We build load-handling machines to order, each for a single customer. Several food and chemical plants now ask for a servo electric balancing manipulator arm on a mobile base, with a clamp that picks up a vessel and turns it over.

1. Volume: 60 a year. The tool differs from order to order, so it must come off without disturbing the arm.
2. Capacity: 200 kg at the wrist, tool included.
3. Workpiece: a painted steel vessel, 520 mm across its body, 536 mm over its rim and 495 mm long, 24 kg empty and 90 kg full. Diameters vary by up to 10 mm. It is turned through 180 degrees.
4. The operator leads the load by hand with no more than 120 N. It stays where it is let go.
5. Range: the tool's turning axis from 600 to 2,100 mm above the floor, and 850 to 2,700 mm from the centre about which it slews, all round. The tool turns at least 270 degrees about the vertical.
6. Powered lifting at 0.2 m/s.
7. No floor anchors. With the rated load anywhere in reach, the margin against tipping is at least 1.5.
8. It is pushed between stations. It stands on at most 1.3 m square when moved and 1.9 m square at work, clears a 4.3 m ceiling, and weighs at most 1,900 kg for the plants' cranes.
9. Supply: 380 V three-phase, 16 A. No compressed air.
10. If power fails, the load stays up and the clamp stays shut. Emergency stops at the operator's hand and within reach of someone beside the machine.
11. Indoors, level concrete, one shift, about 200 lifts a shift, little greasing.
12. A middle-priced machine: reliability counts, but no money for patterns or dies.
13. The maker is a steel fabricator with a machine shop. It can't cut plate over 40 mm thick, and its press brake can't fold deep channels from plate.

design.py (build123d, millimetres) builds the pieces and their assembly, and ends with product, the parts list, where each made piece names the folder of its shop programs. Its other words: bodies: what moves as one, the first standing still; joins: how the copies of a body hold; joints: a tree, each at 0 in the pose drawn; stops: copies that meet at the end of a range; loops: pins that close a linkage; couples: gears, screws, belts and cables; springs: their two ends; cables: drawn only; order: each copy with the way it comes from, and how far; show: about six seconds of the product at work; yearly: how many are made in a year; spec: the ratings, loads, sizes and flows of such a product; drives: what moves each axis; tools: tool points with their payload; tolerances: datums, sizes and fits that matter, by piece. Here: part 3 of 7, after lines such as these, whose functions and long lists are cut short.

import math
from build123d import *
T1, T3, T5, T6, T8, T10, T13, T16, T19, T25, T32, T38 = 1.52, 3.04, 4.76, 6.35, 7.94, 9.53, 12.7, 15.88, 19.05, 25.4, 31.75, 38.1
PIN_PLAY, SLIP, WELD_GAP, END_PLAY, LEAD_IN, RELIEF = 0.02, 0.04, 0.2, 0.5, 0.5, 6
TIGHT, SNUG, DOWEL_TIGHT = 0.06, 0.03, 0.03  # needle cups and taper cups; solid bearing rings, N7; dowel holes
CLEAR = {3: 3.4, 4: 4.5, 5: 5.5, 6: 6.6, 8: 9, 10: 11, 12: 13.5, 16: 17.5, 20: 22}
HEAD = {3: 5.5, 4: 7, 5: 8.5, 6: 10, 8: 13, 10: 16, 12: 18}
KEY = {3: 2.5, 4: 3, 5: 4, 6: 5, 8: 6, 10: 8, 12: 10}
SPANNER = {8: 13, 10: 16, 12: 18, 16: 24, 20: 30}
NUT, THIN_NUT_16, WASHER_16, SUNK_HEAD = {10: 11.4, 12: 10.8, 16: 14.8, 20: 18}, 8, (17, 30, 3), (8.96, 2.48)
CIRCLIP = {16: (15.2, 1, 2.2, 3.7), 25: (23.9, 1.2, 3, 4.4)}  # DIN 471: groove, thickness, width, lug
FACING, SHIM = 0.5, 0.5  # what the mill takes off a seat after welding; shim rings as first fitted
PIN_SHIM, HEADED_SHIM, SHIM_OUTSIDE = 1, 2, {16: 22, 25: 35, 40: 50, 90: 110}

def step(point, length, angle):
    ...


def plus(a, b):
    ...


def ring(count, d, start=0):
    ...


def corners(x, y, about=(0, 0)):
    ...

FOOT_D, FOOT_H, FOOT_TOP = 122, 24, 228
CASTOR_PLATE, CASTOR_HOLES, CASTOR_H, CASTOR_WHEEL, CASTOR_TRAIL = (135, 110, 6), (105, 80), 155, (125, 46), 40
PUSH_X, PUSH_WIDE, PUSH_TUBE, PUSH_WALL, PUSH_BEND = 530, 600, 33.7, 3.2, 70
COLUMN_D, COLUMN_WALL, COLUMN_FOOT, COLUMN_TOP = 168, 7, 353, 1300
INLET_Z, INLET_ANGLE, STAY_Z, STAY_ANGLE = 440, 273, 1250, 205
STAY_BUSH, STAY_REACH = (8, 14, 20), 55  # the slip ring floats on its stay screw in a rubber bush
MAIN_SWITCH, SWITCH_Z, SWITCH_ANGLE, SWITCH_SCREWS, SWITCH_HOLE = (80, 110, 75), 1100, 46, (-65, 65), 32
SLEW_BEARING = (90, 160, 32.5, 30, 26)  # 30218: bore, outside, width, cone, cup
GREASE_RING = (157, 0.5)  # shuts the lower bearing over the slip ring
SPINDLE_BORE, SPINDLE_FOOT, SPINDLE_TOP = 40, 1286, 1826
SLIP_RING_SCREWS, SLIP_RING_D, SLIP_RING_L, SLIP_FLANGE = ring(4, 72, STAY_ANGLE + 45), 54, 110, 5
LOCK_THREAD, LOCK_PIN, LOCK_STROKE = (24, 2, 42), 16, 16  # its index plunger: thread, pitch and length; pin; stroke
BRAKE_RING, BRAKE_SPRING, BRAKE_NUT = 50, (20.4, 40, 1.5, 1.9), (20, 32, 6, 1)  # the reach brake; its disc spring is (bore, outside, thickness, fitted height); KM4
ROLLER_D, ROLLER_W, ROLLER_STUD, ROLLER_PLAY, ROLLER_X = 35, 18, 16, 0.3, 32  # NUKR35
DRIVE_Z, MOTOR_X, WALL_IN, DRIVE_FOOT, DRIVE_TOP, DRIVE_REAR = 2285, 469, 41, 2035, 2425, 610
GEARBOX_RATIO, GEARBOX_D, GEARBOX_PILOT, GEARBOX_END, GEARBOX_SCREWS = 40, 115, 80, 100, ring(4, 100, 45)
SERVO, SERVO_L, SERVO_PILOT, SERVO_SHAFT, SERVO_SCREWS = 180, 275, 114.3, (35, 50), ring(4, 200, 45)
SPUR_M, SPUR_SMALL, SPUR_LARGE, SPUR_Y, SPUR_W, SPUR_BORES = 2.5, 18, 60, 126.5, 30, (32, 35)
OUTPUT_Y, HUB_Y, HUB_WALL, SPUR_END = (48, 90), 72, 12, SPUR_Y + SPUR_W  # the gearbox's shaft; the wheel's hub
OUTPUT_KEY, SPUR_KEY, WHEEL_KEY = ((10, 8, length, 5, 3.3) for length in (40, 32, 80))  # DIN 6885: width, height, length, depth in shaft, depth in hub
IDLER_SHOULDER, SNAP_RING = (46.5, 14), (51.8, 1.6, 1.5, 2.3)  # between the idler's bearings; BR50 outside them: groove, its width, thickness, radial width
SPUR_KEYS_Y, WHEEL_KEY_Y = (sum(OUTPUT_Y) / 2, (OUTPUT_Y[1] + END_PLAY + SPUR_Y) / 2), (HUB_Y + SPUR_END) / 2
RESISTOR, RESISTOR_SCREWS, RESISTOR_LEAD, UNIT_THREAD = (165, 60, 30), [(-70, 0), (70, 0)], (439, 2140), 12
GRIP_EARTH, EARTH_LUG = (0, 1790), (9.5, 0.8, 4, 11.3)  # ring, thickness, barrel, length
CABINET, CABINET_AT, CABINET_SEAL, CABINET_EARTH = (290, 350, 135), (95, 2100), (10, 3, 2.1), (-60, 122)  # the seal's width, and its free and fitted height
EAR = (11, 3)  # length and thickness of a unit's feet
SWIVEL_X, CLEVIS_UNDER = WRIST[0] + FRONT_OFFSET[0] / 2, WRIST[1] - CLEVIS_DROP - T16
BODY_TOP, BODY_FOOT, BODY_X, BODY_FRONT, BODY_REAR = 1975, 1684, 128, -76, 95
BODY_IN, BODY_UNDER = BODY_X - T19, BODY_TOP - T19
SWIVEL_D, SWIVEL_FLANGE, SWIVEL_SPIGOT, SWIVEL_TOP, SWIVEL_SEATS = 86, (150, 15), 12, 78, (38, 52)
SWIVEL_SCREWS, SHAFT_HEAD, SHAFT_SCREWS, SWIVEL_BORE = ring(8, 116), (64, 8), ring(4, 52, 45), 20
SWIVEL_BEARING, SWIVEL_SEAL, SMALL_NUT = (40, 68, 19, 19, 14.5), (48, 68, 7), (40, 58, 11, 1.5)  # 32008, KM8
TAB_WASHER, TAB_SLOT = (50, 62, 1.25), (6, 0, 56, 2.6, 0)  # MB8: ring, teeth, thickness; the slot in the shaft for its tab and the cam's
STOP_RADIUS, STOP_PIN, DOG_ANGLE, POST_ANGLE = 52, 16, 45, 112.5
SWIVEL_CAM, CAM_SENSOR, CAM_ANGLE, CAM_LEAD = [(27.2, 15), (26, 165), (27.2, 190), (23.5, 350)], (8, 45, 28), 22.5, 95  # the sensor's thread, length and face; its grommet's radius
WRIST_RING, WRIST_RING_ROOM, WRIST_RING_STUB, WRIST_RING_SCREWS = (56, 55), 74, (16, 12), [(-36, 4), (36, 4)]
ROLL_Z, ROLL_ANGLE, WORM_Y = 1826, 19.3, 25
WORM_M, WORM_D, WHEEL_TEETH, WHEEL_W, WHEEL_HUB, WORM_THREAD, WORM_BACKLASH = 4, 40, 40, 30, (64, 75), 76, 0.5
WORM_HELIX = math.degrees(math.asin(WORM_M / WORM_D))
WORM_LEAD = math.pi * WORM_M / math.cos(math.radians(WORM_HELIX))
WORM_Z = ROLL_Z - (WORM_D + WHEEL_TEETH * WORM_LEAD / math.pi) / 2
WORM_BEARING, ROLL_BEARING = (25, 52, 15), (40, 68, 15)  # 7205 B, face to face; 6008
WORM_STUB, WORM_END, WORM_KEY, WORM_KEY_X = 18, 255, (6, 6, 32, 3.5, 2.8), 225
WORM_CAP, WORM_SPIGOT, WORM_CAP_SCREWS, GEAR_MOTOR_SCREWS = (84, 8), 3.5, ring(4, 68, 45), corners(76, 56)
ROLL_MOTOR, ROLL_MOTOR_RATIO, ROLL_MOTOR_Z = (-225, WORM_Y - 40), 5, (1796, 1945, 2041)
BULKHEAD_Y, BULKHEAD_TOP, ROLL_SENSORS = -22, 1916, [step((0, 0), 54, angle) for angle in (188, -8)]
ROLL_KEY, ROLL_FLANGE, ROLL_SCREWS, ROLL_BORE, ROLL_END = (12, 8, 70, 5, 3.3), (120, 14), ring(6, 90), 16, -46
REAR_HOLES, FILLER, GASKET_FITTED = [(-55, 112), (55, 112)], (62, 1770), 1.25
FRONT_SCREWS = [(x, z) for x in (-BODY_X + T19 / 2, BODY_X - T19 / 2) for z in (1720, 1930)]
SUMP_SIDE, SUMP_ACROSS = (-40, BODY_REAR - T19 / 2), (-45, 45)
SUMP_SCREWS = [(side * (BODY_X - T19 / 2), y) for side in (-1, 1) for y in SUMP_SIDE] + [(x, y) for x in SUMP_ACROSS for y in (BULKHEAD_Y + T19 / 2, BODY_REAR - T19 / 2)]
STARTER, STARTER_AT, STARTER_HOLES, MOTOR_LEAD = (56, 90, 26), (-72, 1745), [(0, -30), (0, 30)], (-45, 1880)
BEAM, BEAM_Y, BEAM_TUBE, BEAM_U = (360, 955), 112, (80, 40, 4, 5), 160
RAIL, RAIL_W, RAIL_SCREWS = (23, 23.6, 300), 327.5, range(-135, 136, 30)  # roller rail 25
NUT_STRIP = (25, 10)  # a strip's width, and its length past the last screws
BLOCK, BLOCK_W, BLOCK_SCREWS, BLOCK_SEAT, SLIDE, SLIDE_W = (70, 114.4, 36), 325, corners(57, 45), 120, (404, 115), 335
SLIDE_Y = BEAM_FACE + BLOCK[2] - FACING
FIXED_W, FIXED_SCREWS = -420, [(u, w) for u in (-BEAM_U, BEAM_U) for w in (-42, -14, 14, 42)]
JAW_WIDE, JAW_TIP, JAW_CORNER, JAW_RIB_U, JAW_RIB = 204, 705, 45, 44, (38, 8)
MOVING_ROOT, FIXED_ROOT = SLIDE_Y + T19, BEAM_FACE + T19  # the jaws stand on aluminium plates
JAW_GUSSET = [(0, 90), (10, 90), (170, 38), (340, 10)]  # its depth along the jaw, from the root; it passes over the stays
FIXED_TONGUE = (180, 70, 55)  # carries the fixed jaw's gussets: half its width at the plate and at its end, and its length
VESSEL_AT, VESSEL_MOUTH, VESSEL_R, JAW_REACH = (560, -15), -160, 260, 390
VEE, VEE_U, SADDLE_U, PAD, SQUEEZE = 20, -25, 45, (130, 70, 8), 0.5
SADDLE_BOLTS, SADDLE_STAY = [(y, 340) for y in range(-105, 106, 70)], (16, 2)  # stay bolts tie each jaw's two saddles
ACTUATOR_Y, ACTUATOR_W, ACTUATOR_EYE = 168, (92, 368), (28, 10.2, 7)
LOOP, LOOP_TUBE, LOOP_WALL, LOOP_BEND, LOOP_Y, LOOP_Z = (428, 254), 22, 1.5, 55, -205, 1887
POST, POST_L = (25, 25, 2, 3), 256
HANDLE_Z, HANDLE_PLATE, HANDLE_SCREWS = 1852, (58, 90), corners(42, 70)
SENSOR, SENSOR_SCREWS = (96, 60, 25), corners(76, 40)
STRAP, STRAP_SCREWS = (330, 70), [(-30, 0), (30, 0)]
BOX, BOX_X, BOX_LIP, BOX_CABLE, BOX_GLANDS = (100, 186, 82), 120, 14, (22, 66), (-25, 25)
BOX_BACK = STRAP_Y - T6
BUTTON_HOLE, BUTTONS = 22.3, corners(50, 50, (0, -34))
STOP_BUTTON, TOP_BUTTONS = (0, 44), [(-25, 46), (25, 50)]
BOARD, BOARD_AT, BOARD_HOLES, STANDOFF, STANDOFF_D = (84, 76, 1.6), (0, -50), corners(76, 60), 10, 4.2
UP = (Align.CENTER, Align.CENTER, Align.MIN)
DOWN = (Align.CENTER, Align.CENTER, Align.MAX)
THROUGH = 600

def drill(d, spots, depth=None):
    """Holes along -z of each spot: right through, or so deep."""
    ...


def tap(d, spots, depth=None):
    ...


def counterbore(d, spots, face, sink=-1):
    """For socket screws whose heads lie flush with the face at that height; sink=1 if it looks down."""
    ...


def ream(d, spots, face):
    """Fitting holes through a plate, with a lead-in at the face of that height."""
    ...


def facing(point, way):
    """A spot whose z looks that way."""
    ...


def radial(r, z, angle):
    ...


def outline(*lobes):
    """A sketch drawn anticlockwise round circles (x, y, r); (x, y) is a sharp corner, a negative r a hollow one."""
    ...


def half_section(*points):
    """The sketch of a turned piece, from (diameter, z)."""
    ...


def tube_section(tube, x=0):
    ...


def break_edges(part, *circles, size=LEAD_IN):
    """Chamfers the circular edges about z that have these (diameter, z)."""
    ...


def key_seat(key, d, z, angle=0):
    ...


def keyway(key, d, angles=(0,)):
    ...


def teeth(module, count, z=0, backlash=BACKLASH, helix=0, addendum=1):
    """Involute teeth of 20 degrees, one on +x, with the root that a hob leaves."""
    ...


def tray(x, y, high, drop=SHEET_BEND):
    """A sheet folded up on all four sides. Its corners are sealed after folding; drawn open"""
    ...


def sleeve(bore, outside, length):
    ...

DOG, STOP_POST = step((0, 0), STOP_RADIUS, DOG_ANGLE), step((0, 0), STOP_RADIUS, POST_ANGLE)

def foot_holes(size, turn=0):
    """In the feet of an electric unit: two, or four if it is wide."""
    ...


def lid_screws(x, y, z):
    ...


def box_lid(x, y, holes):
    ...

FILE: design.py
def make_cabinet_lid():
    x, y = (size + 2 * (T1 + 0.3) for size in CABINET[:2])
    with BuildPart() as lid:
        tray(x, y, BOX_LIP, 0)
        drill(3.8, lid_screws(x, CABINET[1], BOX_LIP - 5), 5)
    return lid.part


# Swivel and gripper body

SWIVEL_NUTS = BODY_TOP + SWIVEL_SEATS[0] - SWIVEL_BEARING[2] - CLEVIS_UNDER - T16
SWIVEL_THREAD = (SWIVEL_NUTS - TAB_WASHER[2] - SMALL_NUT[2] - 1, SWIVEL_NUTS - RELIEF / 2)
TAB_SLOT_Z = BODY_TOP + SWIVEL_SEATS[1] - CLEVIS_UNDER - T16 + (TAB_SLOT[0] - TAB_SLOT[2]) / 2
CAM_Z, CAM_GROMMET = SWIVEL_SEATS[0] + T13 / 2, step((0, 0), CAM_LEAD, CAM_ANGLE)


def make_swivel_shaft():
    """z = 0 is the clevis base's top."""
    d, (end, relief), (head, high) = SWIVEL_BEARING[0] - PIN_PLAY, SWIVEL_THREAD, SHAFT_HEAD
    with BuildPart() as shaft:
        revolve(half_section((SWIVEL_BORE, end), (d, end), (d, relief), (d - 2.4, relief), (d - 2.4, relief + RELIEF), (d, relief + RELIEF), (d, 0), (head, 0), (head, high), (SWIVEL_BORE, high)))
        break_edges(shaft, (d, end), (SWIVEL_BORE, end), (SWIVEL_BORE, high), SHAFT_HEAD, size=1)
        drill(CLEAR[6], SHAFT_SCREWS)
        key_seat(TAB_SLOT, SWIVEL_BEARING[0], TAB_SLOT_Z)
    return shaft.part


def make_seal_ring():
    return sleeve(SWIVEL_BEARING[0], SWIVEL_SEAL[0], CLEVIS_UNDER - BODY_TOP - SWIVEL_SEATS[1] - SWIVEL_BEARING[2])


def make_swivel_cam():
    """Lies between the two cones, with its tab in the shaft's slot."""
    starts, bore = [SWIVEL_CAM[-1][1] - 360] + [end for _, end in SWIVEL_CAM[:-1]], SWIVEL_BEARING[0]
    arcs = [[step((0, 0), r, CAM_ANGLE + angle) for angle in (start + 1, (start + end) / 2, end - 1)] for start, (r, end) in zip(starts, SWIVEL_CAM)]
    with BuildPart() as cam:
        with BuildSketch():
            with BuildLine():
                for arc, following in zip(arcs, arcs[1:] + arcs[:1]):
                    ThreePointArc(*arc)
                    Line(arc[-1], following[0])
            make_face()
            Circle((bore + WELD_GAP) / 2, mode=Mode.SUBTRACT)
            with Locations((bore / 2, 0)):
                Rectangle(2 * (TAB_SLOT[3] - 0.3), TAB_SLOT[0] - WELD_GAP)
        extrude(amount=T13)
    return cam.part


def make_swivel_housing():
    cup, (flange, high), (low, upper) = SWIVEL_BEARING[1] - TIGHT, SWIVEL_FLANGE, SWIVEL_SEATS
    mouth = low - SWIVEL_BEARING[2]
    with BuildPart() as housing:
        revolve(half_section((WRIST_RING_ROOM, -SWIVEL_SPIGOT), (SWIVEL_D - WELD_GAP, -SWIVEL_SPIGOT), (SWIVEL_D - WELD_GAP, 0), (flange, 0), (flange, high), (SWIVEL_D, high), (SWIVEL_D, SWIVEL_TOP),
                             (cup, SWIVEL_TOP), (cup, upper), (cup - 7, upper), (cup - 7, low), (cup, low), (cup, mouth), (WRIST_RING_ROOM, mouth - 6)))
        break_edges(housing, (WRIST_RING_ROOM, -SWIVEL_SPIGOT), (SWIVEL_D - WELD_GAP, -SWIVEL_SPIGOT), SWIVEL_FLANGE, (SWIVEL_D, SWIVEL_TOP), (cup, SWIVEL_TOP))
        counterbore(8, SWIVEL_SCREWS, high)
        drill(STOP_PIN - DOWEL_TIGHT, [STOP_POST])
        drill(CAM_SENSOR[0], [radial(SWIVEL_D / 2, CAM_Z, CAM_ANGLE)], SWIVEL_D / 2)  # M8 x 1
    return housing.part


def make_body_top():
    with BuildPart() as plate:
        extrude(outline((-BODY_X, BODY_FRONT), (BODY_X, BODY_FRONT), (BODY_X, BODY_REAR), (-BODY_X, BODY_REAR)), T19)
        ream(SWIVEL_D, [(0, 0)], T19)
        tap(8, SWIVEL_SCREWS)
        drill(12, [CAM_GROMMET])
    return plate.part


def body_side(motor):
    """Drawn in (y, z)."""
    front, worm = BODY_FRONT + T10, (WORM_Y, WORM_Z)
    with BuildPart() as plate:
        extrude(outline((front, BODY_FOOT), (BODY_REAR, BODY_FOOT), (BODY_REAR, BODY_UNDER), (front, BODY_UNDER)), T19)
        ream(WORM_BEARING[1] - SNUG, [worm], 0 if motor else T19)
        tap(8, [facing((front, z, T19 / 2), (-1, 0, 0)) for x, z in FRONT_SCREWS if x > 0], 18)
        tap(6, [facing((y, BODY_FOOT, T19 / 2), (0, -1, 0)) for y in SUMP_SIDE], 16)
        if motor:
            tap(8, [plus(worm, p) for p in GEAR_MOTOR_SCREWS])
            drill(16, [MOTOR_LEAD])
        else:
            tap(6, [plus(worm, p) for p in WORM_CAP_SCREWS])
            drill(12, [FILLER])  # M12 x 1.5
    return plate.part


def make_motor_side():
    return body_side(True)


def make_cap_side():
    return body_side(False)


def bearing_plate(top, d, holes):
    """A wall of the worm's closed room: z = 0 is the inner face, and the roll axis is the origin."""
    low, high = BODY_FOOT - ROLL_Z, top - ROLL_Z
    with BuildPart() as plate:
        extrude(outline((-BODY_IN, low), (BODY_IN, low), (BODY_IN, high), (-BODY_IN, high)), T19)
        drill(ROLL_BEARING[1] - 7, [(0, 0)])
        drill(ROLL_BEARING[1] - SNUG, [(0, 0, T19)], ROLL_BEARING[2])
        break_edges(plate, (ROLL_BEARING[1] - SNUG, T19))
        drill(d, holes)
        tap(6, [facing((x, low, T19 / 2), (0, -1, 0)) for x in SUMP_ACROSS], 16)
    return plate.part


def make_body_rear():
    return bearing_plate(BODY_UNDER, CLEAR[6], REAR_HOLES)  # they hold it on the mill


def make_bulkhead():
    return bearing_plate(BULKHEAD_TOP, 12, ROLL_SENSORS)  # M12 x 1


def make_gear_lid():
    """Keeps the worm's grease from the starter and the cables."""
    with BuildPart() as lid:
        extrude(outline((-BODY_IN, BULKHEAD_Y), (BODY_IN, BULKHEAD_Y), (BODY_IN, BODY_REAR - T19), (-BODY_IN, BODY_REAR - T19)), T5)
        tap(4, WRIST_RING_SCREWS)
    return lid.part

BOX_CABLES = [(side * (BOX_X - BOX_CABLE[0]), HANDLE_Z + BOX_CABLE[1]) for side in (-1, 1)]
STARTER_SCREWS = [plus(STARTER_AT, p) for p in STARTER_HOLES]


def make_body_front():
    with BuildPart() as plate:
        extrude(outline((-BODY_X, BODY_FOOT), (BODY_X, BODY_FOOT), (BODY_X, BODY_UNDER - END_PLAY), (-BODY_X, BODY_UNDER - END_PLAY)), T10)
        drill(CLEAR[8], FRONT_SCREWS)
        drill(CLEAR[6], [plus((0, HANDLE_Z), p) for p in SENSOR_SCREWS])
        drill(CLEAR[4], STARTER_SCREWS)
        tap(5, [GRIP_EARTH])
        drill(20, BOX_CABLES + [(0, HANDLE_Z + 20)])
    return plate.part


def sump_sheet(thick, windows=()):
    with BuildPart() as sheet:
        extrude(outline((-BODY_X, BODY_FRONT), (BODY_X, BODY_FRONT), (BODY_X, BODY_REAR), (-BODY_X, BODY_REAR)), thick)
        drill(CLEAR[6], SUMP_SCREWS)
        for front, rear in windows:
            extrude(outline((-BODY_IN, front), (BODY_IN, front), (BODY_IN, rear), (-BODY_IN, rear)), thick, mode=Mode.SUBTRACT)
    return sheet.part


def make_sump_plate():
    return sump_sheet(T5)


def make_sump_gasket():
    return sump_sheet(T1, [(BODY_FRONT + T10, BULKHEAD_Y), (BULKHEAD_Y + T19, BODY_REAR - T19)])


WORM_FOOT = WORM_SPIGOT + SHIM - BODY_X


def make_worm():
    """The gear motor sits on the top end."""
    tip, root, journal, stub = WORM_D + 2 * WORM_M, WORM_D - 2.5 * WORM_M, WORM_BEARING[0] + 0.01, WORM_STUB - PIN_PLAY
    foot, shoulder, end, flank = WORM_FOOT + WORM_BEARING[2], BODY_X - WORM_BEARING[2], WORM_THREAD / 2, math.tan(math.radians(20))
    with BuildPart() as gap:
        with BuildLine():
            Helix(WORM_LEAD, WORM_LEAD, WORM_D / 2)
        with BuildSketch(Plane.XZ):
            Polygon(*[(WORM_D / 2 + r, side * (WORM_LEAD / 4 + r * flank)) for r, side in ((-1.25 * WORM_M, -1), (1.1 * WORM_M, -1), (1.1 * WORM_M, 1), (-1.25 * WORM_M, 1))], align=None)
        sweep(is_frenet=True)
    with BuildPart() as worm:
        revolve(half_section((0, WORM_FOOT), (journal, WORM_FOOT), (journal, foot), (root - 0.5, foot), (root - 0.5, -end), (tip, -end), (tip, end), (root - 0.5, end),
                             (root - 0.5, shoulder), (journal, shoulder), (journal, BODY_X + 2), (stub, BODY_X + 2), (stub, WORM_END), (0, WORM_END)))
        break_edges(worm, (journal, WORM_FOOT), (journal, BODY_X + 2), (stub, WORM_END))
        for turn in range(-4, 4):
            with Locations((0, 0, turn * WORM_LEAD)):
                add(gap.part, mode=Mode.SUBTRACT)
        key_seat(WORM_KEY, WORM_STUB, WORM_KEY_X)
    return worm.part


def make_worm_cap():
    """Its spigot bears on the outer ring through shim rings, which leave the worm 0.05 of end float."""
    (d, high), pilot = WORM_CAP, WORM_BEARING[1] - WELD_GAP
    with BuildPart() as cap:
        revolve(half_section((0, 0), (44, 0), (44, -WORM_SPIGOT), (pilot, -WORM_SPIGOT), (pilot, 0), (d, 0), WORM_CAP, (0, high)))
        break_edges(cap, WORM_CAP, (pilot, -WORM_SPIGOT))
        drill(CLEAR[6], WORM_CAP_SCREWS)
    return cap.part


WHEEL_FRONT = WORM_Y - WHEEL_W / 2
ROLL_KEY_Y, ROLL_THREAD = (BULKHEAD_Y + BODY_REAR) / 2, (ROLL_END, BULKHEAD_Y - RELIEF / 2)


def make_roll_shaft():
    """Its z is the gripper's y."""
    d, (flange, high), pilot, relief = ROLL_BEARING[0] - PIN_PLAY, ROLL_FLANGE, ROLL_BEARING[0] - WELD_GAP, ROLL_THREAD[1]
    with BuildPart() as shaft:
        revolve(half_section((ROLL_BORE, ROLL_END), (d, ROLL_END), (d, relief), (d - 2.4, relief), (d - 2.4, relief + RELIEF), (d, relief + RELIEF), (d, BODY_REAR), (47, BODY_REAR),
                             (47, BEAM_Y - high), (flange, BEAM_Y - high), (flange, BEAM_Y), (pilot, BEAM_Y), (pilot, BEAM_Y + 6), (ROLL_BORE, BEAM_Y + 6)))
        break_edges(shaft, (d, ROLL_END), (ROLL_BORE, ROLL_END), (flange, BEAM_Y - high), (pilot, BEAM_Y + 6), (ROLL_BORE, BEAM_Y + 6), size=1)
        key_seat(ROLL_KEY, ROLL_BEARING[0], ROLL_KEY_Y)
        tap(10, ROLL_SCREWS)
    return shaft.part


def make_roll_spacer():
    return sleeve(ROLL_BEARING[0] + WELD_GAP, 47, BODY_REAR - ROLL_BEARING[2] - ROLL_KEY_Y - WHEEL_HUB[1] / 2 - SHIM)


# Clamp

def make_beam_plate():
    with BuildPart() as plate:
        Box(*BEAM, T10, align=UP)
        drill(ROLL_BEARING[0], [(0, 0)])
        drill(CLEAR[10], ROLL_SCREWS)
    return plate.part


def make_beam_tube():
    """Both tubes are faced in one plane after welding, for the rails."""
    face = BEAM_TUBE[0] / 2 - FACING
    with BuildPart() as tube:
        extrude(tube_section(BEAM_TUBE, -BEAM[1] / 2), BEAM[1])
        split(bisect_by=Plane((0, face, 0), z_dir=(0, -1, 0)))
        drill(CLEAR[6], [facing((RAIL_W + w, face, 0), (0, 1, 0)) for w in RAIL_SCREWS], 10)
        drill(CLEAR[8], [facing((FIXED_W + w, face, 0), (0, 1, 0)) for u, w in FIXED_SCREWS if u > 0], 10)
    return tube.part


def nut_strip(d, screws):
    """Lies inside a beam tube, whose wall is too thin for a thread."""
    with BuildPart() as strip:
        Box(NUT_STRIP[0], 2 * (max(screws) + NUT_STRIP[1]), T10, align=UP)
        tap(d, [(0, w) for w in screws])
    return strip.part


def make_rail_strip():
    return nut_strip(6, RAIL_SCREWS)


def make_jaw_strip():
    return nut_strip(8, [w for u, w in FIXED_SCREWS if u > 0])


def actuator_tab(reach, back, ahead, *neck):
    """Stands on the line x = reach, with its eye at the origin."""
    with BuildPart() as tab:
        extrude(outline((0, 0, 13), *neck, (reach, -back), (reach, ahead)), T6)
        drill(ACTUATOR_EYE[1], [(0, 0)])
    return tab.part


def make_beam_tab():
    return actuator_tab(ACTUATOR_Y - BEAM_Y - T10, 14, 56)


def make_slide_tab():
    """Its foot widens once it is out of the rod's fork."""
    return actuator_tab(SLIDE_Y - ACTUATOR_Y, 75, 22, (8, -36, -20))


BLOCK_HOLES = [plus((u, BLOCK_W - SLIDE_W), p) for u in (-BEAM_U, BEAM_U) for p in BLOCK_SCREWS]


def make_slide_plate():
    """Its seats on the rail blocks are faced after welding."""
    with BuildPart() as plate:
        Box(*SLIDE, T19, align=UP)
        with PolarLocations(BLOCK_SEAT, 2):
            Box(THROUGH, THROUGH, FACING, align=(Align.MIN, Align.CENTER, Align.MIN), mode=Mode.SUBTRACT)
        drill(CLEAR[8], BLOCK_HOLES)
    return plate.part


def make_fixed_plate():
    (root, end, length), edge = FIXED_TONGUE, SLIDE[1] / 2
    with BuildPart() as plate:
        Box(*SLIDE, T19, align=UP)
        extrude(outline((-root, edge), (root, edge), (end, edge + length), (-end, edge + length)), T19)
        drill(CLEAR[8], FIXED_SCREWS)
    return plate.part


def jaw(root):
    """Drawn in (u, y)."""
    half = JAW_WIDE / 2
    with BuildPart() as plate:
        extrude(outline((-half, root), (half, root), (half - JAW_CORNER, JAW_TIP - JAW_CORNER, JAW_CORNER), (JAW_CORNER - half, JAW_TIP - JAW_CORNER, JAW_CORNER)), T8)
    return plate.part


def make_moving_jaw():
    return jaw(MOVING_ROOT)


def make_fixed_jaw():
    return jaw(FIXED_ROOT)


def jaw_rib(root):
    """Drawn in (y, height over the jaw)."""
    with BuildPart() as rib:
        extrude(outline((root, 0), (JAW_TIP, 0), (JAW_TIP, JAW_RIB[1]), (root + 40, JAW_RIB[0]), (root, JAW_RIB[0])), T10)
    return rib.part


def make_moving_rib():
    return jaw_rib(MOVING_ROOT)


def make_fixed_rib():
    return jaw_rib(FIXED_ROOT)


def make_jaw_gusset():
    """Two brace each jaw on the vessel's side, opposite its ribs."""
    with BuildPart() as gusset:
        extrude(outline((0, 0), *[(y, -deep) for y, deep in JAW_GUSSET], (JAW_GUSSET[-1][0], 0)), T10)
    return gusset.part


SHOE_R = VESSEL_R - SQUEEZE + PAD[2]


def make_saddle():
    """Drawn about the vessel's axis: a vee that carries two shoes."""
    seat = step((0, 0), SHOE_R + T6, 90 - VEE)
    toe, crotch = step(seat, PAD[1] / 2 - 4, -VEE), (0, (SHOE_R + T6) / math.cos(math.radians(VEE)))
    with BuildPart() as saddle:
        extrude(outline((-toe[0], JAW_REACH), (-toe[0], toe[1]), crotch, toe, (toe[0], JAW_REACH)), T6)
        drill(CLEAR[10], SADDLE_BOLTS)
    return saddle.part


def make_stay():
    d, wall = SADDLE_STAY
    with BuildPart() as stay:
        with BuildSketch():
            Circle(d / 2)
            Circle(d / 2 - wall, mode=Mode.SUBTRACT)
        extrude(amount=2 * SADDLE_U - T6)
    return stay.part


def make_shoe():
    with BuildPart() as shoe:
        with BuildSketch():
            RectangleRounded(*PAD[:2], 6)
        extrude(amount=T6)
    return shoe.part


def make_pad():
    with BuildPart() as pad:
        with BuildSketch():
            RectangleRounded(*PAD[:2], 6)
        extrude(amount=PAD[2])
    return pad.part


# Handlebar

def make_handlebar():
    x, y, start = LOOP[0] / 2, LOOP[1] / 2, POST[0] / 2
    with BuildPart() as loop:
        with BuildLine():
            FilletPolyline((start, -y), (x, -y), (x, y), (-x, y), (-x, -y), (-start, -y), radius=LOOP_BEND)
        with BuildSketch(Plane((start, -y, 0), z_dir=(1, 0, 0))):
            Circle(LOOP_TUBE / 2)
            Circle(LOOP_TUBE / 2 - LOOP_WALL, mode=Mode.SUBTRACT)
        sweep()
    return loop.part


def make_handle_post():
    with BuildPart() as post:
        extrude(tube_section(POST), POST_L)
    return post.part


def handle_plate(d):
    with BuildPart() as plate:
        with BuildSketch():
            RectangleRounded(*HANDLE_PLATE, 5)
        extrude(amount=T6)
        drill(d, HANDLE_SCREWS)
    return plate.part


def make_clamp_plate():
    return handle_plate(CLEAR[6])


def make_stem_plate():
    return handle_plate(6)


STEM_L = BOX_BACK - LOOP_Y - POST[0] / 2 - T6


def make_handle_stem():
    with BuildPart() as stem:
        with BuildSketch():
            Circle(PUSH_TUBE / 2)
            Circle(PUSH_TUBE / 2 - PUSH_WALL, mode=Mode.SUBTRACT)
        extrude(amount=STEM_L)
    return stem.part


BOX_SCREWS = [plus((side * BOX_X, 0), p) for side in (-1, 1) for p in STRAP_SCREWS]


def make_handle_strap():
    with BuildPart() as strap:
        with BuildSketch():
            RectangleRounded(*STRAP, 8)
        extrude(amount=T6)
        drill(CLEAR[6], SENSOR_SCREWS)
        tap(5, BOX_SCREWS)
    return strap.part


GLAND_Z = 30


def button_box(side):
    x, y, high = BOX
    with BuildPart() as box:
        tray(x, y, high)
        drill(CLEAR[5], STRAP_SCREWS)
        drill(20, [(-side * BOX_CABLE[0], BOX_CABLE[1])])
        drill(16.3, [facing((at, y / 2, GLAND_Z), (0, 1, 0)) for at in BOX_GLANDS], 5)
        drill(2.8, lid_screws(x, y, high + T1 - BOX_LIP + 5), 5)
        if side > 0:
            drill(STANDOFF_D, [plus(BOARD_AT, p) for p in BOARD_HOLES])
    return box.part


def make_left_box():
    return button_box(-1)


def make_right_box():
    return button_box(1)


def make_left_lid():
    return box_lid(*BOX[:2], {BUTTON_HOLE: [(x, -y) for x, y in BUTTONS + [STOP_BUTTON]]})


def make_right_lid():
    return box_lid(*BOX[:2], {BUTTON_HOLE: [(x, -y) for x, y in BUTTONS + TOP_BUTTONS]})


def make_handle_board():
    with BuildPart() as board:
        Box(*BOARD, align=UP)
        drill(3.2, BOARD_HOLES)
    return board.part


# Bought parts

def hexagon(across, high, z=0, mode=Mode.ADD):
    with BuildSketch(Plane.XY.offset(z)) as shape:
        RegularPolygon(across / 2, 6, major_radius=False)
    extrude(shape.sketch, high, mode=mode)


def socket_screw(d, length):
    with BuildPart() as screw:
        revolve(half_section((0, -length), (d - 1, -length), (d, 0.5 - length), (d, 0), (HEAD[d], 0), (HEAD[d], 0.9 * d), (HEAD[d] - 0.2 * d, d), (0, d)))
        hexagon(KEY[d], d, 0.45 * d, Mode.SUBTRACT)
    return screw.part


def button_screw(d, length):
    head, high = {3: 5.7, 4: 7.6, 5: 9.5, 6: 10.5, 8: 14}[d], 0.55 * d
    with BuildPart() as screw:
        revolve(half_section((0, -length), (d - 1, -length), (d, 0.5 - length), (d, 0), (head, 0), (head, 0.15 * high), (0.85 * head, 0.6 * high), (0.55 * head, high), (0, high)))
        hexagon(KEY[d] - 1, high, 0.4 * high, Mode.SUBTRACT)
    return screw.part


def sunk_screw(d, length):
    head, high = SUNK_HEAD
    with BuildPart() as screw:
        revolve(half_section((0, -length), (d - 0.8, -length), (d, 0.4 - length), (d, -high), (head, 0), (0, 0)))
        hexagon(KEY[d] - 0.5, high, -1.8, Mode.SUBTRACT)
    return screw.part


def set_screw(d, length):
    with BuildPart() as screw:
        add(rod(d, length, DOWN))
        hexagon(d / 2, d, -0.6 * d, Mode.SUBTRACT)
    return screw.part


def sheet_screw():
    with BuildPart() as screw:
        revolve(half_section((0, -6.5), (3.5, -5), (3.5, 0), (6.6, 0), (6.6, 1.6), (4.5, 2.9), (0, 2.9)))
        with Locations((0, 0, 1.2), Location((0, 0, 1.2), (0, 0, 90))):
            Box(3.6, 0.8, 2, align=UP, mode=Mode.SUBTRACT)
    return screw.part


def hex_bolt(d, length):
    with BuildPart() as bolt:
        Cylinder(d / 2, length, align=DOWN)
        hexagon(SPANNER[d], {8: 5.3, 10: 6.4, 12: 7.5, 16: 10}[d])
    return bolt.part


def rod(d, length, align=UP):
    with BuildPart() as part:
        Cylinder(d / 2, length, align=align)
        chamfer(part.edges().filter_by(GeomType.CIRCLE), 0.6)
    return part.part


def nut(d, high=None):
    with BuildPart() as part:
        hexagon(SPANNER[d], high or NUT[d])
        drill(d, [(0, 0)])
    return part.part


def dome_nut():
    with BuildPart() as part:
        Cylinder(11.4, 32, align=UP)
        fillet(part.edges().sort_by(Axis.Z)[-1], 11)
        hexagon(SPANNER[16], 12.8)
        drill(16, [(0, 0, 19.2)], 19.2)
    return part.part


def washer(bore, outside, high):
    with BuildPart() as part:
        revolve(half_section((bore, 0), (outside, 0), (outside, high), (bore, high)))
    return part.part


def standard(name):
    """A screw, nut, washer or pin, to the sizes in its standard's name."""
    kind, size = STANDARD[name].split()
    sizes = [float(n) for n in size.lstrip("M").split("x")]
    return {"ISO4762": socket_screw, "ISO7380": button_screw, "ISO10642": sunk_screw, "ISO4026": set_screw, "ISO4017": hex_bolt, "ISO2338": rod, "ROD": lambda d, length: rod(d, length, DOWN),
            "ISO4032": lambda d, *pitch: nut(d), "ISO7040": nut, "DIN1587": lambda d: dome_nut(), "ISO7089": lambda d: washer(*WASHER_16),
            "TAPPING": lambda *_: sheet_screw(), "STANDOFF": lambda d, length: washer(d, STANDOFF_D, length)}[kind](*sizes)


def slotted_nut(size):
    d, outside, high, _ = size
    with BuildPart() as part:
        revolve(half_section((d, 0), (outside - 6, 0), (outside, 3), (outside, high), (d, high)))
        with PolarLocations(outside / 2, 4):
            Box(7, outside / 10, 3 * high, mode=Mode.SUBTRACT)
    return part.part


def tab_washer():
    """One tooth is bent into a slot of the nut, and the inner tab lies in the shaft's."""
    bore, (ring_d, outside, t), wide = SMALL_NUT[0], TAB_WASHER, TAB_SLOT[0] - WELD_GAP
    with BuildPart() as part:
        revolve(half_section((bore + WELD_GAP, 0), (ring_d, 0), (ring_d, t), (bore + WELD_GAP, t)))
        with PolarLocations(ring_d / 2 - 1, 16, 360 / 17, 360 * 16 / 17):
            Box((outside - ring_d) / 2 + 1, 5, t, align=(Align.MIN, Align.CENTER, Align.MIN))
        with Locations((bore / 2 - TAB_SLOT[3] + 0.1, 0)):
            Box(9.5, wide, t, align=(Align.MIN, Align.CENTER, Align.MIN))
        with Locations((ring_d / 2 + 0.75, 0)):
            Box(t, 5, 6, align=(Align.MIN, Align.CENTER, Align.MIN))
    return part.part


def disc_spring():
    """As it is fitted."""
    bore, outside, t, high = BRAKE_SPRING
    with BuildPart() as disc:
        revolve(half_section((outside, 0), (outside, t), (bore, high), (bore, high - t)))
    return disc.part


def grease_ring():
    """Clamped on the cone's back; its lip runs on the cup's face, which is z = 0."""
    (bore, _, total, _, cup), (lip, t) = SLEW_BEARING, GREASE_RING
    line = [(bore + WELD_GAP, total - cup), (lip - 12, total - cup), (lip - 2, 0.05), (lip, 0.05)]
    with BuildPart() as part:
        revolve(half_section(*line, *[(d + t * (d > bore + 1), z + t) for d, z in line[::-1]]))
    return part.part


def bush(size):
    """Drawn at its free size, which the bore squeezes."""
    return washer(size[0] + SLIP, size[1] + TIGHT, size[2])


def circlip(d):
    inner, t, wide, lug = CIRCLIP[d]
    with BuildPart() as clip:
        with BuildSketch():
            with Locations((0, 0.2 * wide)):
                Circle(inner / 2 + 0.8 * wide)
            with Locations((0, -0.3 * inner)):
                Rectangle(3 * lug, inner, align=(Align.CENTER, Align.MAX))
            Circle(inner / 2 + lug, mode=Mode.INTERSECT)
            Circle(inner / 2, mode=Mode.SUBTRACT)
            Rectangle(lug, inner, align=(Align.CENTER, Align.MAX), mode=Mode.SUBTRACT)
        extrude(amount=t)
    return clip.part


def snap_ring():
    outside, _, t, wide = SNAP_RING
    with BuildPart() as part:
        add(washer(outside - 2 * wide, outside, t))
        Box(outside, 8, 3 * t, align=(Align.MIN, Align.CENTER, Align.CENTER), mode=Mode.SUBTRACT)
    return part.part


def shim(name):
    d, high = SHIMS[name]
    return washer(d + 0.1, SHIM_OUTSIDE[d], high)


def parallel_key(key):
    with BuildPart() as part:
        with BuildSketch():
            SlotOverall(key[2], key[0])
        extrude(amount=key[1])
    return part.part


def needle_bearing(size, tight=TIGHT):
    """A drawn cup has its free size, which the bore squeezes; a machined ring has its nominal one."""
    bore, outside, wide = size[0], size[1] + tight, size[2]
    with BuildPart() as bearing:
        revolve(half_section((bore + 1, 0), (outside - 1, 0), (outside, 0.5), (outside, wide - 0.5), (outside - 1, wide), (bore + 1, wide), (bore + 1, wide - 1.5), (bore, wide - 1.5), (bore, 1.5), (bore + 1, 1.5)))
    return bearing.part


def taper_cup(size):
    """Its back lies on z = 0."""
    bore, outside, _, _, wide = size
    race = outside - 0.33 * (outside - bore)
    with BuildPart() as cup:
        revolve(half_section((race, 0), (outside - 2, 0), (outside, 1), (outside, wide), (race + 0.5 * wide, wide)))
    return cup.part


def taper_cone(size):
    """With its caged rollers as one ring."""
    bore, outside, total, wide, cup = size
    race, roller = outside - 0.33 * (outside - bore) - 0.08, 0.2 * (outside - bore)
    with BuildPart() as cone:
        revolve(half_section((bore, total - wide), (race - 2 * roller, total - wide), (race - 2 * roller, 0.2 * cup), (race + 0.1 * cup, 0.2 * cup), (race + 0.47 * cup, 0.94 * cup),
                             (race - roller, cup), (race - roller, total), (bore + 2, total), (bore, total - 1)))
    return cone.part


def bearing_ring(size, outer):
    bore, outside, wide = size
    middle = bore + 0.32 * (outside - bore)
    with BuildPart() as part:
        if outer:
            revolve(half_section((middle + 0.1, 0.5), (outside - 6, 0.5), (outside - 6, 0), (outside, 0), (outside, wide), (outside - 6, wide), (outside - 6, wide - 0.5), (middle + 0.1, wide - 0.5)))
        else:
            revolve(half_section((bore, 0), (middle, 0), (middle, wide), (bore, wide)))
    return part.part


def lip_seal(size):
    shaft, outside, wide = size
    with BuildPart() as seal:
        revolve(half_section((shaft + 4, 0), (outside, 0), (outside, wide), (outside - 4, wide), (outside - 4, 2), (shaft + 7, 2), (shaft + 5, wide - 1), (shaft, wide - 1), (shaft, wide - 2)))
    return seal.part


def roller_stud():
    with BuildPart() as stud:
        revolve(half_section((0, -32), (ROLLER_STUD, -32), (ROLLER_STUD, 0), (24, 0), (24, 0.9), (20, 0.9), (20, ROLLER_W + 1.1), (24, ROLLER_W + 1.1), (24, ROLLER_W + 2), (0, ROLLER_W + 2)))
    return stud.part


def roller_ring():
    with BuildPart() as part:
        revolve(half_section((20.06, 1), (ROLLER_D - 1, 1), (ROLLER_D, 1.5), (ROLLER_D, ROLLER_W + 0.5), (ROLLER_D - 1, ROLLER_W + 1), (20.06, ROLLER_W + 1)))
    return part.part


def buffer(d, high):
    with BuildPart() as part:
        revolve(half_section((0, -10), (8, -10), (8, 0), (d, 0), (d, high - 2), (d - 4, high), (0, high)))
    return part.part


def proximity_switch(d=12, length=42):
    """Its sensing face is z = 0."""
    with BuildPart() as switch:
        revolve(half_section((0, 0), (d, 0), (d, length - 6), (d - 3, length - 6), (d - 3, length), (0, length)))
    return switch.part


def switch_nut(d=12):
    with BuildPart() as nut:
        hexagon(d + 5, 4)
        drill(d, [(0, 0)])
    return nut.part


LOCK_COLLAR, LOCK_NECK = (19, 4), 30


def lock_body():
    """z = 0 lies on the slew housing. Its spring and rest notch are left out"""
    (d, _, length), (collar, high) = LOCK_THREAD, LOCK_COLLAR
    with BuildPart() as body:
        revolve(half_section((0, -length), (d, -length), (d, LOCK_NECK), (0, LOCK_NECK)))
        hexagon(27, 12)
        drill(LOCK_PIN, [(0, 0)])
        drill(collar + 0.1, [(0, 0, high + LOCK_STROKE)], high + LOCK_STROKE)
    return body.part


def lock_pin():
    """Drawn back into its rest position, so that the arm slews."""
    d, tip, (collar, high), knob = LOCK_PIN - SLIP, -LOCK_THREAD[2], LOCK_COLLAR, LOCK_NECK + LOCK_STROKE + 1
    with BuildPart() as plunger:
        revolve(half_section((0, tip), (d - 3, tip), (d, tip + 2), (d, LOCK_STROKE), (collar, LOCK_STROKE), (collar, LOCK_STROKE + high), (d, LOCK_STROKE + high),
                             (d, knob), (26, knob), (26, knob + 12), (42, knob + 18), (42, knob + 24), (34, knob + 28), (0, knob + 28)))
    return plunger.part


def grease_nipple(d):
    with BuildPart() as nipple:
        revolve(half_section((0, -5.5), (d, -5.5), (d, 3), (4.5, 5), (4.5, 6), (6.5, 8), (4, 10.5), (0, 10.5)))
        hexagon(d + 1, 3)
    return nipple.part


def filler_plug():
    with BuildPart() as plug:
        revolve(half_section((0, -12), (12, -12), (12, 0), (17, 0), (17, 3), (0, 3)))
        hexagon(6, 7, -4, Mode.SUBTRACT)
    return plug.part


def foot_pad(d=FOOT_D):
    with BuildPart() as pad:
        revolve(half_section((0, 0), (d, 0), (d, 12), (d - 10, 15), (44, FOOT_H), (20, FOOT_H), (20, 12), (0, 12)))
    return pad.part


def foot_stem(top=FOOT_TOP):
    with BuildPart() as stem:
        with Locations((0, 0, 12)):
            Cylinder(10, top - 12, align=UP)
        hexagon(24, 14, FOOT_H + 2)
    return stem.part


CASTOR_AXLE = (-CASTOR_TRAIL, CASTOR_WHEEL[0] / 2 - CASTOR_H)


def castor_plate():
    with BuildPart() as plate:
        with BuildSketch():
            RectangleRounded(*CASTOR_PLATE[:2], 10)
        extrude(amount=-CASTOR_PLATE[2])
        Cylinder(40, 16, align=DOWN)
        drill(CLEAR[10], corners(*CASTOR_HOLES))
    return plate.part


def castor_fork():
    half = CASTOR_WHEEL[1] / 2 + 1
    with BuildPart() as fork:
        extrude(Plane.XZ * outline((-40, -16), (*CASTOR_AXLE, 16), (40, -30), (40, -16)), half + 5, both=True)
        with Locations((0, 0, -22)):
            Box(THROUGH, 2 * half, THROUGH, align=DOWN, mode=Mode.SUBTRACT)
        with Locations(facing((CASTOR_AXLE[0], 0, CASTOR_AXLE[1]), (0, 1, 0))):
            Cylinder(6, 2 * half + 20)
    return fork.part


def castor_wheel():
    d, half = CASTOR_WHEEL[0], CASTOR_WHEEL[1] / 2
    with BuildPart() as wheel:
        revolve(half_section(*[(x, side * z) for side in (-1, 1) for x, z in ((12.1, half), (36, half), (40, 8), (d - 36, 8), (d - 30, half), (d - 8, half), (d, half - 5))[::-side]]))
    return wheel.part


def supply_inlet():
    with BuildPart() as inlet:
        revolve(half_section((0, -20), (20, -20), (20, 0), (28, 0), (28, 4), (23, 4), (23, 14), (18, 14), (18, 4), (0, 4)))
        with Locations(*[(*p, 4) for p in ring(5, 11)]):
            Cylinder(1, 8, align=UP)
    return inlet.part


def main_switch():
    """z = 0 lies on the column, which runs along y; its leads enter by the stub."""
    wide, long, high = MAIN_SWITCH
    with BuildPart() as case:
        with BuildSketch(Plane.XY.offset(3)):
            RectangleRounded(wide, long, 8)
        extrude(amount=high - 3)
        with Locations((0, 0, 3)):
            Box(40, 2 * SWITCH_SCREWS[1] + 16, 6, align=DOWN)
        with Locations(facing((0, 0, -COLUMN_D / 2), (0, 1, 0))):
            Cylinder(COLUMN_D / 2, THROUGH, mode=Mode.SUBTRACT)
        with Locations((0, 0, 3)):
            Cylinder(SWITCH_HOLE / 2 - 0.25, COLUMN_WALL + 7, align=DOWN)
        drill(CLEAR[5], [(0, y) for y in SWITCH_SCREWS])
    return case.part


def switch_handle():
    with BuildPart() as handle:
        Cylinder(26, 10, align=UP)
        Box(12, 50, 30, align=UP)
        drill(8, [facing((0, 14, 19), (1, 0, 0))])  # for a padlock
    return handle.part


def slip_ring_rotor():
    with BuildPart() as rotor:
        revolve(half_section((0, -SLIP_RING_L + 6), (30, -SLIP_RING_L + 6), (30, -SLIP_FLANGE), (84, -SLIP_FLANGE), (84, 0), (SPINDLE_BORE - WELD_GAP, 0), (SPINDLE_BORE - WELD_GAP, 8), (0, 8)))
        drill(CLEAR[5], SLIP_RING_SCREWS)
    return rotor.part


def slip_ring_stator():
    top = -SLIP_FLANGE - 1
    with BuildPart() as stator:
        with Locations(radial(STAY_REACH, STAY_Z - SPINDLE_FOOT, STAY_ANGLE)):
            Cylinder(10, STAY_REACH - 20, align=DOWN)
        revolve(half_section((0, -SLIP_RING_L), (SLIP_RING_D, -SLIP_RING_L), (SLIP_RING_D, top), (30.1, top), (30.1, -SLIP_RING_L + 5), (0, -SLIP_RING_L + 5)))
        drill(STAY_BUSH[1], [radial(STAY_REACH, STAY_Z - SPINDLE_FOOT, STAY_ANGLE)], STAY_BUSH[2])
    return stator.part


def wrist_ring_stator():
    """Stands on z = 0, on two feet."""
    (d, high), span = WRIST_RING, WRIST_RING_SCREWS[1][0]
    with BuildPart() as stator:
        with BuildSketch():
            with Locations((0, WRIST_RING_SCREWS[1][1])):
                SlotCenterToCenter(2 * span, 10)
        extrude(amount=EAR[1])
        Cylinder(d / 2, high, align=UP)
        drill(30.1, [(0, 0, high)], high - 5)
        drill(CLEAR[4], WRIST_RING_SCREWS)
    return stator.part


SHAFT_END = CLEVIS_UNDER + T16 + SWIVEL_THREAD[0]


def wrist_ring_rotor():
    (d, length), high = WRIST_RING_STUB, WRIST_RING[1] + 1
    top = SHAFT_END + length + 1 - BULKHEAD_TOP - T5
    with BuildPart() as rotor:
        revolve(half_section((0, 5.1), (30, 5.1), (30, high), (d, high), (d, top - 1), (d - 2, top), (0, top)))
    return rotor.part


GEARBOX_L = GEARBOX_END + WALL_IN


def gearbox_case():
    """z = 0 is the output flange."""
    with BuildPart() as case:
        Cylinder(GEARBOX_D / 2, GEARBOX_L, align=DOWN)
        Cylinder((GEARBOX_PILOT - SLIP) / 2, 6, align=UP)
        with BuildSketch(Plane.XY.offset(-GEARBOX_L)):
            RectangleRounded(SERVO, SERVO, 14)
        extrude(amount=36)
        drill(60.1, [(0, 0)])
        drill(71, [(0, 0, -89.9), (0, 0, -29.9)], 10.2)
        drill(SERVO_PILOT, [(0, 0, 5 - GEARBOX_L)], 5)
        drill(10, [(*p, 0) for p in GEARBOX_SCREWS], 18)
        drill(12, SERVO_SCREWS)
    return case.part


def gearbox_output():
    d, (shoulder, end) = SPUR_BORES[0] - PIN_PLAY, (y - WALL_IN for y in OUTPUT_Y)
    with BuildPart() as shaft:
        revolve(half_section((0, -70), (60, -70), (60, -40), (70, -40), (70, -30), (60, -30), (60, 5), (42, 5), (42, shoulder), (d, shoulder), (d, end), (0, end)))
        key_seat(OUTPUT_KEY, SPUR_BORES[0], SPUR_KEYS_Y[0] - WALL_IN)
    return shaft.part


def gearbox_input():
    socket = SERVO_SHAFT[1] + 2 - GEARBOX_L
    with BuildPart() as hub:
        revolve(half_section((0, socket), (SERVO_SHAFT[0], socket), (SERVO_SHAFT[0], 8 - GEARBOX_L), (60, 8 - GEARBOX_L), (60, -100), (70, -100), (70, -90), (60, -90), (60, -70.5), (0, -70.5)))
        with Locations((0, 0, socket)):
            Box(SERVO_SHAFT[0] / 2 + SPUR_KEY[4], SPUR_KEY[0], SERVO_SHAFT[1], align=(Align.MIN, Align.CENTER, Align.MAX), mode=Mode.SUBTRACT)
    return hub.part


SERVO_PLUGS = [(-25, -SERVO_L + 50), (25, -SERVO_L + 50)]

def servo_frame():
    """Brake and encoder sit in its rear end; its two plugs face down."""
    half = SERVO / 2 - 2
    with BuildPart() as frame:
        with BuildSketch():
            Rectangle(2 * half, 2 * half)
            with Locations(*corners(2 * half, 2 * half)):
                RectangleRounded(64, 64, 14, mode=Mode.SUBTRACT)
        extrude(amount=-SERVO_L)
        with Locations(*[Rot(0, 0, turn) * Pos(half, y, -SERVO_L / 2 - 4) for turn in (0, 90, 180) for y in (-38, -13, 13, 38)]):
            Box(8, 9, SERVO_L - 50, mode=Mode.SUBTRACT)
        with BuildSketch():
            RectangleRounded(SERVO, SERVO, 14)
        extrude(amount=-18)
        Cylinder((SERVO_PILOT - SLIP) / 2, 3.2, align=UP)
        with Locations(*[facing((x, -half, z), (0, -1, 0)) for x, z in SERVO_PLUGS]):
            Cylinder(14, 26, align=UP)
        drill(CLEAR[12], SERVO_SCREWS)
        drill(SERVO_SHAFT[0] + 0.1, [(0, 0, 4)], SERVO_L - 20)
        drill(101, [(0, 0, -24)], 142)
    return frame.part


def servo_rotor():
    d, out = SERVO_SHAFT
    with BuildPart() as rotor:
        revolve(half_section((0, -SERVO_L + 25), (d, -SERVO_L + 25), (d, -165), (100, -165), (100, -25), (d, -25), (d, out), (0, out)))
        with Locations((0, 0, out / 2 + 3)):
            Box(d / 2 + 3, SPUR_KEY[0] - SLIP, 36, align=(Align.MIN, Align.CENTER, Align.CENTER))  # its key
    return rotor.part


def electric_unit(size, screws):
    """A cased unit with two rows of terminals, screwed on from below."""
    x, y, high = size
    with BuildPart() as unit:
        Box(x, y, high, align=UP)
        with Locations((0, -y / 2, high), (0, y / 2, high)):
            Box(x - 4, 16, high / 3, mode=Mode.SUBTRACT)
        if screws:
            drill(4, [(*p, UNIT_THREAD) for p in screws], UNIT_THREAD)
    return unit.part


def footed_unit(size):
    """The same with a foot at each end, screwed on from above."""
    x, y, _ = size
    with BuildPart() as unit:
        add(electric_unit(size, []))
        Box(x, y + 2 * EAR[0], EAR[1], align=UP)
        drill(CLEAR[4], foot_holes(size))
    return unit.part


def cabinet_seal():
    with BuildPart() as seal:
        Box(*CABINET[:2], CABINET_SEAL[1], align=UP)
        Box(*[size - 2 * CABINET_SEAL[0] for size in CABINET[:2]], THROUGH, mode=Mode.SUBTRACT)
    return seal.part


def earth_lug():
    d, t, barrel, length = EARTH_LUG
    with BuildPart() as lug:
        Cylinder(d / 2, t, align=UP)
        Box(length - 4, barrel - t, t, align=(Align.MIN, Align.CENTER, Align.MIN))
        with Locations(facing((length, 0, barrel / 2 + 0.1), (1, 0, 0))):
            Cylinder(barrel / 2, 4.8, align=DOWN)
            Cylinder(barrel / 2 - t, 4.8, align=DOWN, mode=Mode.SUBTRACT)
        drill(5.3, [(0, 0)])
    return lug.part


GEAR_MOTOR_OUT = -ROLL_MOTOR[0] - BODY_X


def roll_gearbox():
    """z = 0 is its flange on the body, +z points away from it, and +y is up."""
    with BuildPart() as case:
        with BuildSketch():
            RectangleRounded(96, 76, 10)
        extrude(amount=8)
        Cylinder(31, GEAR_MOTOR_OUT, align=UP)
        with Locations((10, 0, GEAR_MOTOR_OUT)):
            Box(120, 100, 72)
        with Locations(*[(70, 0, GEAR_MOTOR_OUT + z) for z in (-21, -7, 7, 21)]):
            Box(10, 76, 7, mode=Mode.SUBTRACT)
        with Locations(facing((40, 50, GEAR_MOTOR_OUT), (0, 1, 0))):
            Cylinder(60, ROLL_MOTOR_Z[0] - WORM_Z - 50, align=UP)
        drill(30.1, [(0, 0)])
        drill(41, [(0, 0, GEAR_MOTOR_OUT + z + 3.1) for z in (-30, 30)], 6.2)
        drill(44, [(0, 0, 5)], 5)
        drill(CLEAR[8], [(*p, 8) for p in GEAR_MOTOR_SCREWS], 8)
        drill(48.1, [facing((40, 80, GEAR_MOTOR_OUT), (0, 1, 0))], 112)
    return case.part


def roll_gearbox_hub():
    with BuildPart() as hub:
        with Locations((0, 0, GEAR_MOTOR_OUT)):
            Cylinder(15, 70)
            with Locations((0, 0, -30), (0, 0, 30)):
                Cylinder(20, 6)
        drill(WORM_STUB, [(0, 0)])
        keyway(WORM_KEY, WORM_STUB)
    return hub.part


def roll_gearbox_cap():
    with BuildPart() as cap:
        revolve(half_section((0, 0), (76, 0), (76, 8), (66, 14), (0, 14)))
    return cap.part


def roll_motor_frame():
    high = ROLL_MOTOR_Z[1] - ROLL_MOTOR_Z[0]
    with BuildPart() as frame:
        Cylinder(70, high + 60, align=UP)
        Cylinder(78, 12, align=UP)
        with Locations((0, 0, 18)):
            with PolarLocations(73, 36):
                Box(14, 4, high - 18, align=UP)
        with Locations((-97, 0, high - 38)):
            Box(64, 92, 72)
        fillet(frame.edges().group_by(Axis.X)[0], 6)
        drill(48.1, [(0, 0, high + 50)], high + 50)
    return frame.part


def roll_motor_cowl():
    high = ROLL_MOTOR_Z[2] - ROLL_MOTOR_Z[1]
    with BuildPart() as cowl:
        revolve(half_section((140, 0), (166, 0), (166, high - 18), (134, high), (0, high), (0, high - 2), (132, high - 2), (162, high - 19), (162, 6), (140, 6)))
        with Locations(*[(x, y, high) for x in range(-52, 53, 13) for y in range(-52, 53, 13) if 0 < math.hypot(x, y) < 59]):
            Box(9, 9, 10, mode=Mode.SUBTRACT)
        with Locations((-97, 0, 38)):
            Box(32, 62, 52)  # the brake's rectifier
    return cowl.part


def roll_motor_rotor():
    low, high = WORM_Z - 31 - ROLL_MOTOR_Z[0], ROLL_MOTOR_Z[1] - ROLL_MOTOR_Z[0] + 49
    with BuildPart() as rotor:
        revolve(half_section((0, low), (48, low), (48, high), (0, high)))
    return rotor.part


WHEEL_TARGET = (0, math.hypot(*ROLL_SENSORS[1]))


def worm_wheel():
    """z = 0 is the worm's plane. The hole that the limit switches see lies between them when the beam stands upright.
    Its flanks wrap round the worm as its throat does; they are drawn as plain helices"""
    twist, bore = 360 * WHEEL_W * math.tan(math.radians(WORM_HELIX)) / (WHEEL_TEETH * WORM_LEAD), ROLL_BEARING[0]
    rim = teeth(WORM_M, WHEEL_TEETH, -WHEEL_W / 2, WORM_BACKLASH, WORM_HELIX, 1.4).faces()[0].rotate(Axis.Z, -twist / 2)
    with BuildPart() as wheel:
        add(Solid.extrude_linear_with_rotation(rim, (0, 0, 0), (0, 0, WHEEL_W), twist))
        Torus(ROLL_Z - WORM_Z, WORM_D / 2 - WORM_M, mode=Mode.SUBTRACT)
        drill(130, [(0, 0, WHEEL_W / 2)], WHEEL_W / 2)
        with Locations((0, 0, ROLL_KEY_Y - WORM_Y)):
            Cylinder(WHEEL_HUB[0] / 2, WHEEL_HUB[1])
        drill(bore, [(0, 0)])
        break_edges(wheel, *[(bore, ROLL_KEY_Y - WORM_Y + end * WHEEL_HUB[1] / 2) for end in (-1, 1)])
        keyway(ROLL_KEY, bore)
        drill(20, [WHEEL_TARGET])
    return wheel.part


def rail():
    wide, high, length = RAIL
    with BuildPart() as part:
        Box(wide, length, high, align=UP)
        with Locations((-wide / 2, 0, 11), (wide / 2, 0, 11)):
            Box(6.4, length, 6, mode=Mode.SUBTRACT)
        drill(7, [(0, w) for w in RAIL_SCREWS])
        drill(11, [(0, w, high) for w in RAIL_SCREWS], 9)
    return part.part


def rail_block():
    wide, length, high = BLOCK
    with BuildPart() as block:
        with Locations((0, 0, high)):
            Box(wide, 81, 12, align=DOWN)
            Box(47, length, high - 5.5, align=DOWN)
        Box(RAIL[0] + 0.1, length, RAIL[1] + 0.05, align=UP, mode=Mode.SUBTRACT)
        with Locations((-RAIL[0] / 2, 0, 11), (RAIL[0] / 2, 0, 11)):
            Box(6.3, length, 5.9)
        drill(8, [(*p, high) for p in BLOCK_SCREWS], 12)
    return block.part


ACTUATOR_L = ACTUATOR_W[1] - ACTUATOR_W[0]


def actuator_case():
    """The rear pin lies along x through the origin, and the rod points to +z."""
    eye, bore, slot = ACTUATOR_EYE
    with BuildPart() as case:
        with BuildSketch(Plane.XY.offset(18)):
            with Locations((23, 0)):
                SlotCenterToCenter(46, 52)
        extrude(amount=45)
        with Locations((0, 0, 18)):
            Cylinder(19, ACTUATOR_L - 66, align=UP)
            Box(eye, eye, 18 + eye / 2, align=DOWN)
        with Locations((46, 0, 63)):
            Cylinder(21, 92, align=UP)
        drill(25.1, [(0, 0, ACTUATOR_L)], ACTUATOR_L - 63)
        drill(bore, [facing((0, 0, 0), (1, 0, 0))])
        Box(slot, THROUGH, 34, mode=Mode.SUBTRACT)
    return case.part


def actuator_rod():
    _, bore, slot = ACTUATOR_EYE
    with BuildPart() as part:
        with Locations((0, 0, ACTUATOR_L + 13)):
            Cylinder(12.5, ACTUATOR_L - 68, align=DOWN)
        drill(bore, [facing((0, 0, ACTUATOR_L), (1, 0, 0))])
        with Locations((0, 0, ACTUATOR_L)):
            Box(slot, THROUGH, 40, mode=Mode.SUBTRACT)
    return part.part


def force_sensor():
    with BuildPart() as sensor:
        with BuildSketch():
            RectangleRounded(*SENSOR[:2], 6)
        extrude(amount=SENSOR[2])
        drill(6, SENSOR_SCREWS)
    return sensor.part


def button_head(d, high):
    with BuildPart() as head:
        revolve(half_section((0, -12), (22, -12), (22, 0), (29.5, 0), (29.5, min(9, high - 1)), (d, min(10, high - 1)), (d, high - 0.8), (d - 3, high), (0, high)))
    return head.part


def mushroom_head():
    with BuildPart() as head:
        revolve(half_section((0, -12), (22, -12), (22, 0), (29.5, 0), (29.5, 7), (20, 7), (20, 14), (30, 14), (30, 20), (22, 24), (0, 25)))
    return head.part
